**Inline spinner for light rods**

**What it is**
A small inline spinner: a fishing lure with a blade that turns round a straight shaft as it is reeled in, and a hook trailing behind.

**Who it is for**
- Anglers after perch, trout and small pike, from the bank or a small boat.
- They cast and retrieve for hours. They want a lure that flies well on a light rod and works at a slow retrieve.

**Goals**
- The blade flashes and throbs without any rod work.
- It starts again by itself after each cast.
- A hooked fish cannot pull the lure apart.

**Targets**
- Volume: 300,000 a year.
- Mass: 4 to 7 g, to suit light spinning rods.
- Length over all, hook included: no more than 70 mm, to fit a tackle box compartment.
- Spin: steady at retrieve speeds from 0.4 to 1.0 m/s.
- Strength: a steady pull of 50 N between line and fish, with nothing opening, coming away or staying bent. This includes a fish held by a single point.
- Hook: free to swing at least 15 degrees each way, so that a twisting fish gets no lever on it.

**Must fit**
- Line of 0.15 to 0.3 mm, knotted straight to the lure.
- A small snap of wire up to 0.8 mm thick.

**Environment**
- Mostly fresh water, with some days in brackish or salt water.
- Knocks against stones; put away wet.

**Open**
- Layout, materials, processes and suppliers.

# The design

**What the brief asks of the lure**

The fish's 50 N pull and the spinning of the blade are separate jobs. The pull should run from line to hook without passing through anything that turns. The blade feels only water: at 1 m/s, about ½ × 1000 × 1² × 1.2 × 0.00031 m² = 0.2 N. Its bearings can be light and loose, and low friction matters more than strength.

**Carrying the pull past the blade**

1. **One wire is the frame.** A 0.7 mm stainless spring steel 301 wire, hard drawn to about 2,000 MPa, runs from the line to the hook. Blade, clevis and bead ride on it and carry none of the fish.

2. **The rear loop is closed by the body.** A loop closed by its own wraps would have to be wound with a barbed hook hanging in it. Instead the wire turns back and runs forward through the body beside itself. The two legs measure 1.42 mm across and the bore is 1.8 mm, so the legs can spread by only 0.38 mm inside it. The hook goes on over the open leg and needs no split ring.

3. **The loop is also the body's rear stop.** It flares 20 degrees a side to 3.7 mm outside, and the end of the bore seats on the flare. The slope (tan 20° = 0.36) is steeper than a friction of 0.3, so the body does not wedge. A 3 mm recess, 1 mm deep, lets the flare start inside the tail.

4. **The return leg locks over the nose.** Its end is bent 105 degrees and cut level with the barrel. While it holds, the return leg cannot draw out and the body cannot slide forward. The tip is turned 60 degrees out of the plane of the legs, so that the bending tool passes the main leg.

5. **The loop is strong enough; the tip is not yet.**
   - Rear loop, as a closed ring at 50 N: 50 × 1.5 / π / 0.0337 mm³ = 710 MPa, or about 860 MPa on the inside of the curve.
   - Locking tip, if the return leg takes half the pull: 25 × 1.13 / 0.0337 = 840 MPa, or about 1,200 MPa inside its tight bend. With little friction at the flare, the body's push on it could nearly double this load, and bring the inside of the bend to some 2,300 MPa, above the wire's 2,000 MPa. The shaft needs thicker wire, with a bore to suit, and then a pull test.

6. **The front eye is 2 mm inside.** That takes a knot or a 0.8 mm snap. It is closed by 4.4 turns round the main leg. As a closed ring at 50 N it sees 50 × 1.35 / π / 0.0337 = 640 MPa.

**Letting the blade turn at a slow pull**

7. **The blade hangs on a clevis.** Threaded straight on the shaft, a 0.4 mm blade folding back to 10 degrees would need a slot 0.7 / sin 10° + 0.4 / tan 10° = 6.3 mm long. A U-shaped clevis lets the blade fold on the bow while the clevis turns on the wire, so a 2.4 mm round hole is enough.

8. **The clevis has two loose bearings.** Its 0.9 mm holes leave 0.2 mm of play on the wire, and stand 4.4 mm apart to keep it from cocking.

9. **A bead takes the thrust.** Without it, the clevis would rub on the bent tip, which is a bump on one side. The 4 mm bead gives it a round face with a rubbing radius of about 0.55 mm. Between wraps and bead the clevis keeps 1.35 mm of end play, so the stack cannot bind.

10. **The blade is a shallow cup.** It is 28.5 mm long, 13.9 mm wide and 0.4 mm thick, with a 1.45 mm dome whose hollow faces the body. Four 1.7 mm holes along one side make the drag uneven, which should help it start. Folded back, it ends near the body's tail, at least 10 mm short of the points of a trailing hook.

**Putting the weight in the body**

11. **The body is brass C360.** Its 480 mm³ weighs 480 × 0.0085 = 4.1 g. The same body in aluminium would weigh 1.3 g and leave the lure at 3.3 g, under the 4 g limit. It is 6.7 mm across and 19.5 mm long, with a round nose, four shallow grooves and a taper to a 4.7 mm collar.

**Choosing the hook**

12. **A no. 6 treble in hardened 1.1 mm wire.** Its eye is 2 mm inside and runs freely on the 0.7 mm loop. A 0.9 mm wire would suit a light rod better, but is too weak on a single point: 50 N would bring it to 50 × 3.7 / 0.072 = 2,570 MPa, against about 1,900 MPa. In 1.1 mm wire the stress is 50 × 3.7 / 0.131 = 1,410 MPa, or about 1,600 MPa on the inside of the bend. Such wire yields at about 85 to 90% of its strength, or 1,600 to 1,700 MPa, so there is almost no margin. The stouter points take more force to set, and the hook weighs about 0.2 g more.

**Making 300,000 a year**

- **Shaft:** a wire former bends the rear loop. Tip, eye and wraps are closed after threading, so the blank needs spare wire at both ends. Stainless wire needs no plating.
- **Body:** turned from bar with the tail outward, then faced, countersunk and drilled from the nose. The bore is 10 diameters long, so it is drilled from both ends to meet. Tumbled and lacquered.
- **Clevis:** brass C260 wire, flattened and pierced at both ends while straight, then bent and tumbled. The flats are about twice the wire's width, which leaves 0.33 mm of metal beside each hole.
- **Blade:** brass C260 strip, with all five holes pierced flat, then blanked, domed in one stroke, tumbled and nickel plated. A flat rim gives the tool something to hold.
- **Bought:** the treble hook, and the ABS bead, metallised under red lacquer, with a 1.1 mm hole.

**Order of assembly**

1. Slide the hook down the return leg into the loop.
2. Squeeze the legs together and push the body on, tail first, until it seats on the flare.
3. Bend the tip over the nose and snip it. As this is done with the body seated, it takes up variation in the seat: 0.1 mm on the bore moves the seat by about 0.14 mm.
4. Thread the bead down the main leg.
5. Hang the blade on the clevis, and thread both clevis ends on, the blade's hollow toward the body.
6. Bend the front eye, wind the wraps and trim the tail.
7. Spin the blade by hand, and pull-test samples.

**Check against the brief**

| Target | Verdict |
|---|---|
| 4 to 7 g | Met: 6.1 g |
| 70 mm or less | Met: about 60 mm |
| Steady spin, 0.4 to 1.0 m/s, restarting after a cast | To be tested |
| 50 N, shaft and its loops | Loops met by calculation: 710 and 640 MPa against about 2,000 MPa; the locking tip needs thicker wire; the grip of the front wraps is to be tested |
| 50 N on a single hook point | Not shown: 50 × 3.7 / 0.131 = 1,410 MPa, or about 1,600 MPa on the inside of the bend, against a yield of about 1,600 to 1,700 MPa; to be tested, with a stouter hook if it takes a set |
| Hook swings 15 degrees | Met: 20 degrees each way |
| Line and snap | Met: 2 mm eye |
| Salt water and wet storage | To be tested; the hook will rust first |
| Knocks against stones | To be tested, with the blade spun again afterwards |
| 300,000 a year | The processes suit it; output is to be proved |

**Weak spots I accept**

- The locking tip stands across the nose and may gather weed.
- The spin can twist the line; an angler who minds adds a swivel.
- A bent shaft or a burr in a clevis hole stalls the blade, which is why each one is spun before packing.

**Open points**

- One hook point alone should take a set from little more than 50 N and straighten near 115 N. Both are estimates to be tested.
- This holds up release: the lure goes out only once the hook has held 50 N on one point, and the locking tip, in thicker wire, has held the same pull.

design.py (build123d, millimetres) builds the pieces and their assembly, and ends with product, the parts list, where each made piece names the folder of its shop programs. Its other words: bodies: what moves as one, the first standing still; joints: a tree, each at 0 in the pose drawn; after: joints that move first; holds_by: the pair that keeps a setting, or hand, or load; stops: copies that meet at the end of a range; order: each copy with the way it comes from, and how far; show: about six seconds of the product at work; stands: false if it is held, hung or bolted down; set: formed after fitting; slack: loose by nature, but captive; along: threaded on before the wire is fixed; in_place: wound, tied or threaded where it sits; carries: the load of its use; yearly: how many are made in a year; spec: the ratings, loads, sizes and flows of such a product; turn: leaves its place by turning.

FILE: design.py
from math import cos, radians, sin, sqrt, tan

from build123d import *


# Body: x runs from its nose to its tail
BODY_D, BODY_L = 6.7, 19.5
NOSE_D, NOSE_L = 2.7, 5.0
COLLAR_D, COLLAR_L, TAPER_L = 4.7, 2.0, 3.4
GROOVES, GROOVE_X, GROOVE_PITCH, GROOVE_W, GROOVE_DEPTH = 4, 5.8, 2.45, 1.1, 0.35
RECESS_D, RECESS_L, RIM_R, BLEND_R = 3.0, 1.0, 0.2, 1.0
BORE_D, DRILL_POINT = 1.8, 118  # bore for both legs, and the floor of the recess
MOUTH_D = 2.2  # countersink in the nose, over which the tip is bent

# Shaft, of hard-drawn wire: its main leg is the x axis, and x = 0 lies at the body's nose
WIRE_D = 0.7
LEG_PITCH = WIRE_D + 0.02  # the return leg lies beside the main leg all through the body
TIP_X, TIP_R, TIP_BEND = 0.5, 0.9, 105  # the tip hooks back over the nose and locks the body
TIP_TWIST = 60  # out of the plane of the legs, so that the bending tool passes the main leg
TIP_L = 2.0  # snipped level with the barrel, clear of the spinning blade
LOOP_X, LOOP_R, LOOP_FLARE = 21.1, 1.5, 20  # wider than the recess, and too steep to wedge the body or the hook
NECK_R = 1.5  # the end of the bore seats on the flare just behind this bend
EYE_X, EYE_TWIST = -16.1, 148
EYE_R, EYE_OUT, EYE_IN = 1 + WIRE_D / 2, 50, 30  # 2 mm inside, for a knot or a snap
WRAPS, WRAP_R, WRAP_PITCH, WRAP_END = 4.4, LEG_PITCH, WIRE_D + 0.04, 0.3

# Bead, bought
BEAD_D, BEAD_X = 4.0, -2.45
BEAD_HOLE = 1.1

# Clevis: x runs through its holes, y toward the bow
CLEVIS_D, CLEVIS_SPAN, CLEVIS_LEG = 0.8, 4.4, 1.25
CLEVIS_HOLE, CLEVIS_END = WIRE_D + 0.2, 1.1
FLAT_T, FLAT_W, FLAT_BLEND = 0.4 * CLEVIS_D, 1.96 * CLEVIS_D, 1.2 * CLEVIS_D
FLAT_L = 1.8  # the flats end short of the bow

# Blade: x runs from the mounting hole to the tail, z = 0 is the face of the rim
BLADE_L, BLADE_W, BLADE_T, BLADE_NOSE, MOUNT_D = 28.5, 13.9, 0.4, 2.3, 2.4
BLADE_EDGE = ((-BLADE_NOSE, 0), (-1.7, 1.5), (0, 3.2), (4.5, 5.8), (11, BLADE_W / 2), (18, 6.5), (23.5, 4.7), (BLADE_L - BLADE_NOSE, 0))
DOME_CROWN = ((1.8, -0.8), (3, 0), (7, 1.15), (12, 1.45), (18.5, 1.25), (23, 0.7), (25.3, 0), (26.8, -0.8))
DOME_SINK, DOME_FOOT_R = 12.0, 1.2  # the crown sweeps round an axis this far under the rim
VENT_D, VENT_X, VENT_PITCH, VENT_Z, VENT_TILT = 1.7, 8.3, 4.25, 0.5, 20  # pierced flat, the vents tilt with the dome
VENTS = [Pos(VENT_X + i * VENT_PITCH, y, VENT_Z) * Rot(X=VENT_TILT) for i, y in enumerate((-4.6, -4.7, -4.5, -3.5))]

# Treble hook no. 6, bought, its three shanks brazed together: x runs from the middle of its eye to the bends
HOOK_D = 1.1  # a thinner wire bends open on a single point
HOOK_SPREAD, PRONGS = 0.65, 3
HOOK_EYE_R, HOOK_FLARE, HOOK_NECK_R = 1.55, 21, 2.0
SHANK_L, BRAZE_L, BRAZE_R = 12.9, 6.3, 0.5
HOOK_BENDS = ((5.0, 70), (2.75, 113))  # radius, angle
SPEAR_L, POINT_L, POINT_D = 2.1, 2.8, 0.04
BARB_D, BARB_L, BARB_RISE = 0.7, 1.5, 38


def make_body():
    r, collar_x = BODY_D / 2, BODY_L - COLLAR_L
    floor_l = (RECESS_D - BORE_D) / 2 / tan(radians(DRILL_POINT / 2))
    with BuildPart() as body:
        with BuildSketch() as section:
            with BuildLine():
                TangentArc((NOSE_L, r), (0, NOSE_D / 2), tangent=(-1, 0))
                Polyline((NOSE_L, r), (collar_x - TAPER_L, r), (collar_x, COLLAR_D / 2), (BODY_L, COLLAR_D / 2),
                         (BODY_L, RECESS_D / 2), (BODY_L - RECESS_L, RECESS_D / 2),
                         (BODY_L - RECESS_L - floor_l, BORE_D / 2), ((MOUTH_D - BORE_D) / 2, BORE_D / 2),
                         (0, MOUTH_D / 2), (0, NOSE_D / 2))
            make_face()
            fillet(section.vertices().filter_by_position(Axis.X, collar_x - TAPER_L, collar_x), BLEND_R)
            with Locations(*[(GROOVE_X + i * GROOVE_PITCH, r) for i in range(GROOVES)]):
                Rectangle(GROOVE_W, 2 * GROOVE_DEPTH, mode=Mode.SUBTRACT)
            groove_rims = section.vertices().group_by(Axis.Y)[-1].sort_by(Axis.X)[1:-1]
            tail_rim = section.vertices().group_by(Axis.X)[-1].sort_by(Axis.Y)[-1]
            fillet([*groove_rims, tail_rim], RIM_R)
        revolve(axis=Axis.X)
    return body.part


def shaft_path():
    """The middle of the wire: locking tip, return leg, rear loop, main leg, eye, wraps."""
    flare, out, back = radians(LOOP_FLARE), radians(EYE_OUT), radians(EYE_IN)
    flare_l = (LOOP_R * cos(flare) - LEG_PITCH / 2 - NECK_R * (1 - cos(flare))) / sin(flare)
    neck_x = LOOP_X - (LOOP_R + NECK_R) * sin(flare) - flare_l * cos(flare)
    with BuildLine() as tip:
        run = CenterArc((TIP_X, TIP_R), TIP_R, 270 - TIP_BEND, TIP_BEND)
        Line(run @ 0 - run % 0 * TIP_L, run @ 0)
    with BuildLine() as rear:
        run = Line((TIP_X, LEG_PITCH), (neck_x, LEG_PITCH))
        run = JernArc(run @ 1, run % 1, NECK_R, LOOP_FLARE)
        run = PolarLine(run @ 1, flare_l, LOOP_FLARE)
        run = JernArc(run @ 1, run % 1, LOOP_R, -180 - 2 * LOOP_FLARE)
        run = PolarLine(run @ 1, flare_l, 180 - LOOP_FLARE)
        JernArc(run @ 1, run % 1, NECK_R, LOOP_FLARE)
    with BuildLine() as front:
        run = Line((neck_x, 0), (EYE_X + EYE_R / sin(out) + WRAP_R * tan(out / 2), 0))
        run = JernArc(run @ 1, run % 1, WRAP_R, -EYE_OUT)
        run = PolarLine(run @ 1, EYE_R / tan(out) - WRAP_R * tan(out / 2), 180 - EYE_OUT)
        turns = (180 + EYE_OUT + EYE_IN) / 360  # the eye climbs by one wire, to cross the main leg
        ring = Pos(EYE_X, 0) * Rot(Z=90 - EYE_OUT) * Helix(WRAP_R / turns, WRAP_R, EYE_R, mode=Mode.PRIVATE)
        run = PolarLine(ring @ 1, (EYE_R - WRAP_R) / tan(back), EYE_IN)
        run = TangentArc(run @ 1, run @ 1 + (WRAP_R * (1 - sin(back)), WRAP_R * cos(back)), tangent=run % 1)
        coil = Helix(WRAP_PITCH, WRAPS * WRAP_PITCH, WRAP_R, lefthand=True, mode=Mode.PRIVATE)
        wraps = Plane(((run @ 1).X, 0, 0), x_dir=(0, 0, 1), z_dir=(1, 0, 0)) * coil
        Line(wraps @ 1, wraps @ 1 + wraps % 1 * WRAP_END)
        add([ring, wraps])
    lines = Pos(Y=LEG_PITCH) * Rot(X=TIP_TWIST) * tip.line, rear.line, Rot(X=EYE_TWIST) * front.line
    return Wire([edge for line in lines for edge in line.edges()])


def make_shaft():
    path = shaft_path()
    with BuildPart() as shaft:
        with BuildSketch(Plane(path @ 0, z_dir=path % 0)):
            Circle(WIRE_D / 2)
        sweep(path=path)
    return shaft.part


def make_bead():
    with BuildPart() as bead:
        Sphere(BEAD_D / 2)
        Hole(BEAD_HOLE / 2)
    return bead.part


def make_clevis():
    r = CLEVIS_SPAN / 2
    with BuildLine():
        bow = CenterArc((0, CLEVIS_LEG), r, 0, 90)
    blend = (FLAT_L + FLAT_BLEND - CLEVIS_END - CLEVIS_LEG) / bow.length
    with BuildPart() as clevis:
        with BuildSketch(Plane((r, FLAT_L - CLEVIS_END, 0), x_dir=(0, 0, 1), z_dir=(0, 1, 0))) as flat:
            Rectangle(FLAT_W, FLAT_T)
        with BuildSketch(Plane(bow @ blend, x_dir=(0, 0, 1), z_dir=bow % blend)) as wire:
            Circle(CLEVIS_D / 2)
        loft()
        extrude(flat.sketch, -FLAT_L)
        sweep(wire.sketch, bow.trim(blend, 1))
        mirror(about=Plane.YZ)
        with Locations(Plane.YZ):
            Hole(CLEVIS_HOLE / 2)
    return clevis.part


def blade_outline():
    with BuildSketch() as outline:
        with BuildLine():
            Spline(*BLADE_EDGE, *[(x, -y) for x, y in BLADE_EDGE[-2:0:-1]], periodic=True)
        make_face()
    return outline.sketch


def blade_form(under=0.0):
    """All that lies below the blade's face, or below a skin so far under it: a flat with the dome on it."""
    with BuildPart() as form:
        with BuildSketch(Plane.XZ):
            with BuildLine():
                crown = Spline(*DOME_CROWN, mode=Mode.PRIVATE)
                skin = Spline(*[crown @ (i / 12) + (crown % (i / 12)).rotate(Axis.Z, -90) * under for i in range(13)])
                Polyline(skin @ 1, ((skin @ 1).X, -DOME_SINK), ((skin @ 0).X, -DOME_SINK), skin @ 0)
            make_face()
        revolve(axis=Axis((0, 0, -DOME_SINK), (1, 0, 0)))
        split(bisect_by=Plane.XY.offset(-DOME_SINK / 2))
        with BuildSketch(Plane.XY.offset(-under)), Locations((BLADE_L / 2 - BLADE_NOSE, 0)):
            Rectangle(2 * BLADE_L, 2 * BLADE_W)
        extrude(amount=under - DOME_SINK)
        flat = form.faces().filter_by(Plane.XY).sort_by(Axis.Z)[-1]
        fillet(flat.inner_wires()[0].edges(), DOME_FOOT_R + under)
    return form.part


def make_blade():
    with BuildPart() as blade:
        extrude(blade_outline(), DOME_SINK / 2, both=True)
        add(blade_form(), mode=Mode.INTERSECT)
        add(blade_form(BLADE_T), mode=Mode.SUBTRACT)
        Hole(MOUNT_D / 2)
        with Locations(*VENTS):
            Hole(VENT_D / 2)
    return blade.part


def make_hook():
    flare, on_base = radians(HOOK_FLARE), (Align.CENTER, Align.CENTER, Align.MIN)
    side = HOOK_SPREAD * cos(radians(30))  # two of the three shanks are one wire, doubled at the eye
    corner_x = (HOOK_EYE_R - side * cos(flare)) / sin(flare)
    neck_x = corner_x + HOOK_NECK_R * tan(flare / 2)
    with BuildPart() as prong:
        with BuildLine():
            run = Line((neck_x, HOOK_SPREAD), (SHANK_L, HOOK_SPREAD))
            for radius, angle in HOOK_BENDS:
                run = JernArc(run @ 1, run % 1, radius, angle)
            spear = Line(run @ 1, run @ 1 + run % 1 * SPEAR_L)
        with BuildSketch(Plane.YZ.offset(neck_x)), Locations((HOOK_SPREAD, 0)):
            Circle(HOOK_D / 2)
        sweep()
        with Locations(Plane(spear @ 1, z_dir=spear % 1)):
            Cone(HOOK_D / 2, POINT_D / 2, POINT_L, align=on_base)
        with Locations(Plane(spear @ 1, z_dir=(spear % 1).rotate(Axis.Z, 180 - BARB_RISE))):
            Cone(BARB_D / 2, POINT_D / 2, BARB_L, align=on_base)
    with BuildPart() as hook:
        with BuildLine(Plane.XY.offset(HOOK_SPREAD / 2)):
            run = JernArc((neck_x, side), (-1, 0), HOOK_NECK_R, -HOOK_FLARE)
            run = Line(run @ 1, (HOOK_EYE_R * sin(flare), HOOK_EYE_R * cos(flare)))
            JernArc(run @ 1, run % 1, HOOK_EYE_R, 90 + HOOK_FLARE)
            mirror(about=Plane.XZ)
        with BuildSketch(Plane.YZ.offset(neck_x)), Locations((side, HOOK_SPREAD / 2)):
            Circle(HOOK_D / 2)
        sweep()
        with BuildSketch(Plane.YZ.offset(neck_x)):
            RegularPolygon(HOOK_SPREAD, PRONGS, rotation=30)
            offset(amount=BRAZE_R)
        extrude(amount=BRAZE_L)
        add([prong.part.rotate(Axis.X, 30 + i * 360 / PRONGS) for i in range(PRONGS)])
    return hook.part


AXIS_Z, LOOP_LEAN = 4.35, -30
SHAFT_AT = Pos(Z=AXIS_Z) * Rot(X=LOOP_LEAN)
BEAD_L = 2 * sqrt((BEAD_D / 2) ** 2 - (BEAD_HOLE / 2) ** 2)
CLEVIS_X, CLEVIS_LEAN = BEAD_X - (BEAD_L + FLAT_T + CLEVIS_SPAN) / 2 - 0.02, 50
BLADE_AT = Pos(-4.7, 1.85, AXIS_Z + 2.15) * Rot(Z=61) * Rot(Y=7.5) * Rot(X=-5.5)
HOOK_AT = Pos(22.9, 0.82, AXIS_Z - 0.13) * Rot(Z=5) * Rot(Y=-2) * Rot(X=63)
BLADE_PIVOT = (BLADE_AT * Pos(Z=-BLADE_T / 2)).position
HOOK_PIVOT = (HOOK_AT * Pos(-HOOK_EYE_R, 0, HOOK_SPREAD / 2)).position
# Under way the blade squares up on the bow, hollow toward the body, 40 degrees off the shaft
UNDER_WAY = {"blade.tilt": -51, "blade.lean": 20, "blade.turn": -31}
END_PLAY, HOOK_SWING = 1.35, 20

if __name__ == "__main__":
    assembly = Compound(children=[
        SHAFT_AT * make_shaft(),  # Shaft-1
        SHAFT_AT * Pos(Y=LEG_PITCH / 2) * make_body(),  # Body-1
        Pos(BEAD_X, 0, AXIS_Z) * Rot(Y=90) * make_bead(),  # Bead-1
        Pos(CLEVIS_X, 0, AXIS_Z) * Rot(X=CLEVIS_LEAN) * make_clevis(),  # Clevis-1
        BLADE_AT * make_blade(),  # Blade-1
        HOOK_AT * make_hook(),  # Hook-1
    ])

product = {
    "name": "Inline spinner lure",
    "yearly": 300000,
    "pieces": {
        "Shaft": {"folder": "shaft", "material": "stainless spring steel 301", "finish": "stainless steel", "set": True},
        "Body": {"folder": "body", "material": "brass C360", "finish": "brass"},
        "Bead": {"bought": "round lure bead 4 mm, hole 1.1 mm, ABS, vacuum metallised under clear red lacquer",
                 "material": "ABS", "finish": "#d0241c paint", "grams": 0.03},
        "Clevis": {"folder": "clevis", "material": "brass C260", "finish": "brass"},
        "Blade": {"folder": "blade", "material": "brass C260", "finish": "nickel"},
        # high-carbon wire hardened to about 1900 MPa, under bright black nickel
        "Hook": {"bought": "treble hook no. 6, 1.1 mm wire, barbed, hardened carbon steel, black nickel plated",
                 "material": "spring steel", "finish": "blackened steel", "grams": 0.6},
    },
    # the body is seated on the flare of the loop and locked by the tip
    "bodies": {"shaft": ["Shaft-1", "Body-1"], "bead": ["Bead-1"], "clevis": ["Clevis-1"], "blade": ["Blade-1"], "hook": ["Hook-1"]},
    "joints": [
        {"name": "clevis", "type": "turn-slide", "on": "shaft", "moves": "clevis", "at": [CLEVIS_X, 0, AXIS_Z], "axis": [1, 0, 0],
         "range": [-END_PLAY, 0], "holds_by": "load", "after": UNDER_WAY},
        {"name": "bead", "type": "turn-slide", "on": "shaft", "moves": "bead", "at": [BEAD_X, 0, AXIS_Z], "axis": [1, 0, 0],
         "range": [-END_PLAY, 0], "holds_by": "load", "after": {**UNDER_WAY, "clevis.slide": -END_PLAY}},
        # blade and hook are linked eyes, which also slide along their wires
        {"name": "blade", "type": "ball", "on": "clevis", "moves": "blade", "at": BLADE_PIVOT, "axis": [0, 0, 1], "slack": True},
        {"name": "hook", "type": "ball", "on": "shaft", "moves": "hook", "at": HOOK_PIVOT, "axis": [1, 0, 0], "slack": True},
    ],
    "stops": [{"joint": "clevis.slide", "at": 0, "between": ["Clevis-1", "Bead-1"]},
              {"joint": "clevis.slide", "at": -END_PLAY, "between": ["Clevis-1", "Shaft-1"]},
              {"joint": "bead.slide", "at": 0, "between": ["Bead-1", "Shaft-1"]},
              {"joint": "bead.slide", "at": -END_PLAY, "between": ["Bead-1", "Clevis-1"]}],
    "order": [
        {"put": ["Shaft-1"]},  # as a J with straight ends; tip and eye are set at two different steps below
        {"put": ["Hook-1"], "in_place": "threaded"},  # slid down the return leg, which springs open and shut
        {"put": ["Body-1"], "from": [-1, 0, 0], "travel": 80},  # pushed home on the flare; then the tip is bent and snipped
        {"put": ["Bead-1"], "along": "Shaft-1"},  # down the main leg, which is still straight, to the bent tip
        {"group": "spinner", "steps": [
            {"put": ["Clevis-1"]},
            {"put": ["Blade-1"], "turn": {"at": BLADE_PIVOT, "axis": [0, -0.8, -0.6], "angle": 68},
             "from": [0, -cos(radians(CLEVIS_LEAN)), -sin(radians(CLEVIS_LEAN))], "travel": 25}]},
        {"put": ["@spinner"], "from": [-1, 0, 0], "travel": 70},  # then the eye is bent and wrapped, and its tail snipped
    ],
    "show": [
        {"move": {**UNDER_WAY, "clevis.slide": -END_PLAY / 2, "bead.slide": -END_PLAY / 2}, "seconds": 0.8},
        {"move": {"clevis.slide": 0, "bead.slide": 0, "clevis.turn": 200}, "seconds": 0.7, "steady": True},
        {"move": {"clevis.turn": 590, "hook.tilt": HOOK_SWING}, "seconds": 0.8, "steady": True},
        {"move": {"clevis.turn": 980, "hook.tilt": 0, "hook.lean": HOOK_SWING}, "seconds": 0.8, "steady": True},
        {"move": {"clevis.turn": 1370, "hook.tilt": -HOOK_SWING, "hook.lean": 0}, "seconds": 0.8, "steady": True},
        {"move": {"clevis.turn": 1760, "hook.tilt": 0, "hook.lean": -HOOK_SWING}, "seconds": 0.8, "steady": True},
        {"move": {"clevis.turn": 2160, "hook.lean": 0}, "seconds": 0.8, "steady": True},
        {"move": dict.fromkeys(UNDER_WAY, 0), "seconds": 0.8},
    ],
    "stands": False,  # it hangs on the line by its eye
    "carries": [{"on": ["Hook-1"], "newtons": 50, "way": [1, 0, 0]}],
    "spec": {"size": [60, None, None], "grams": 6.1},
}
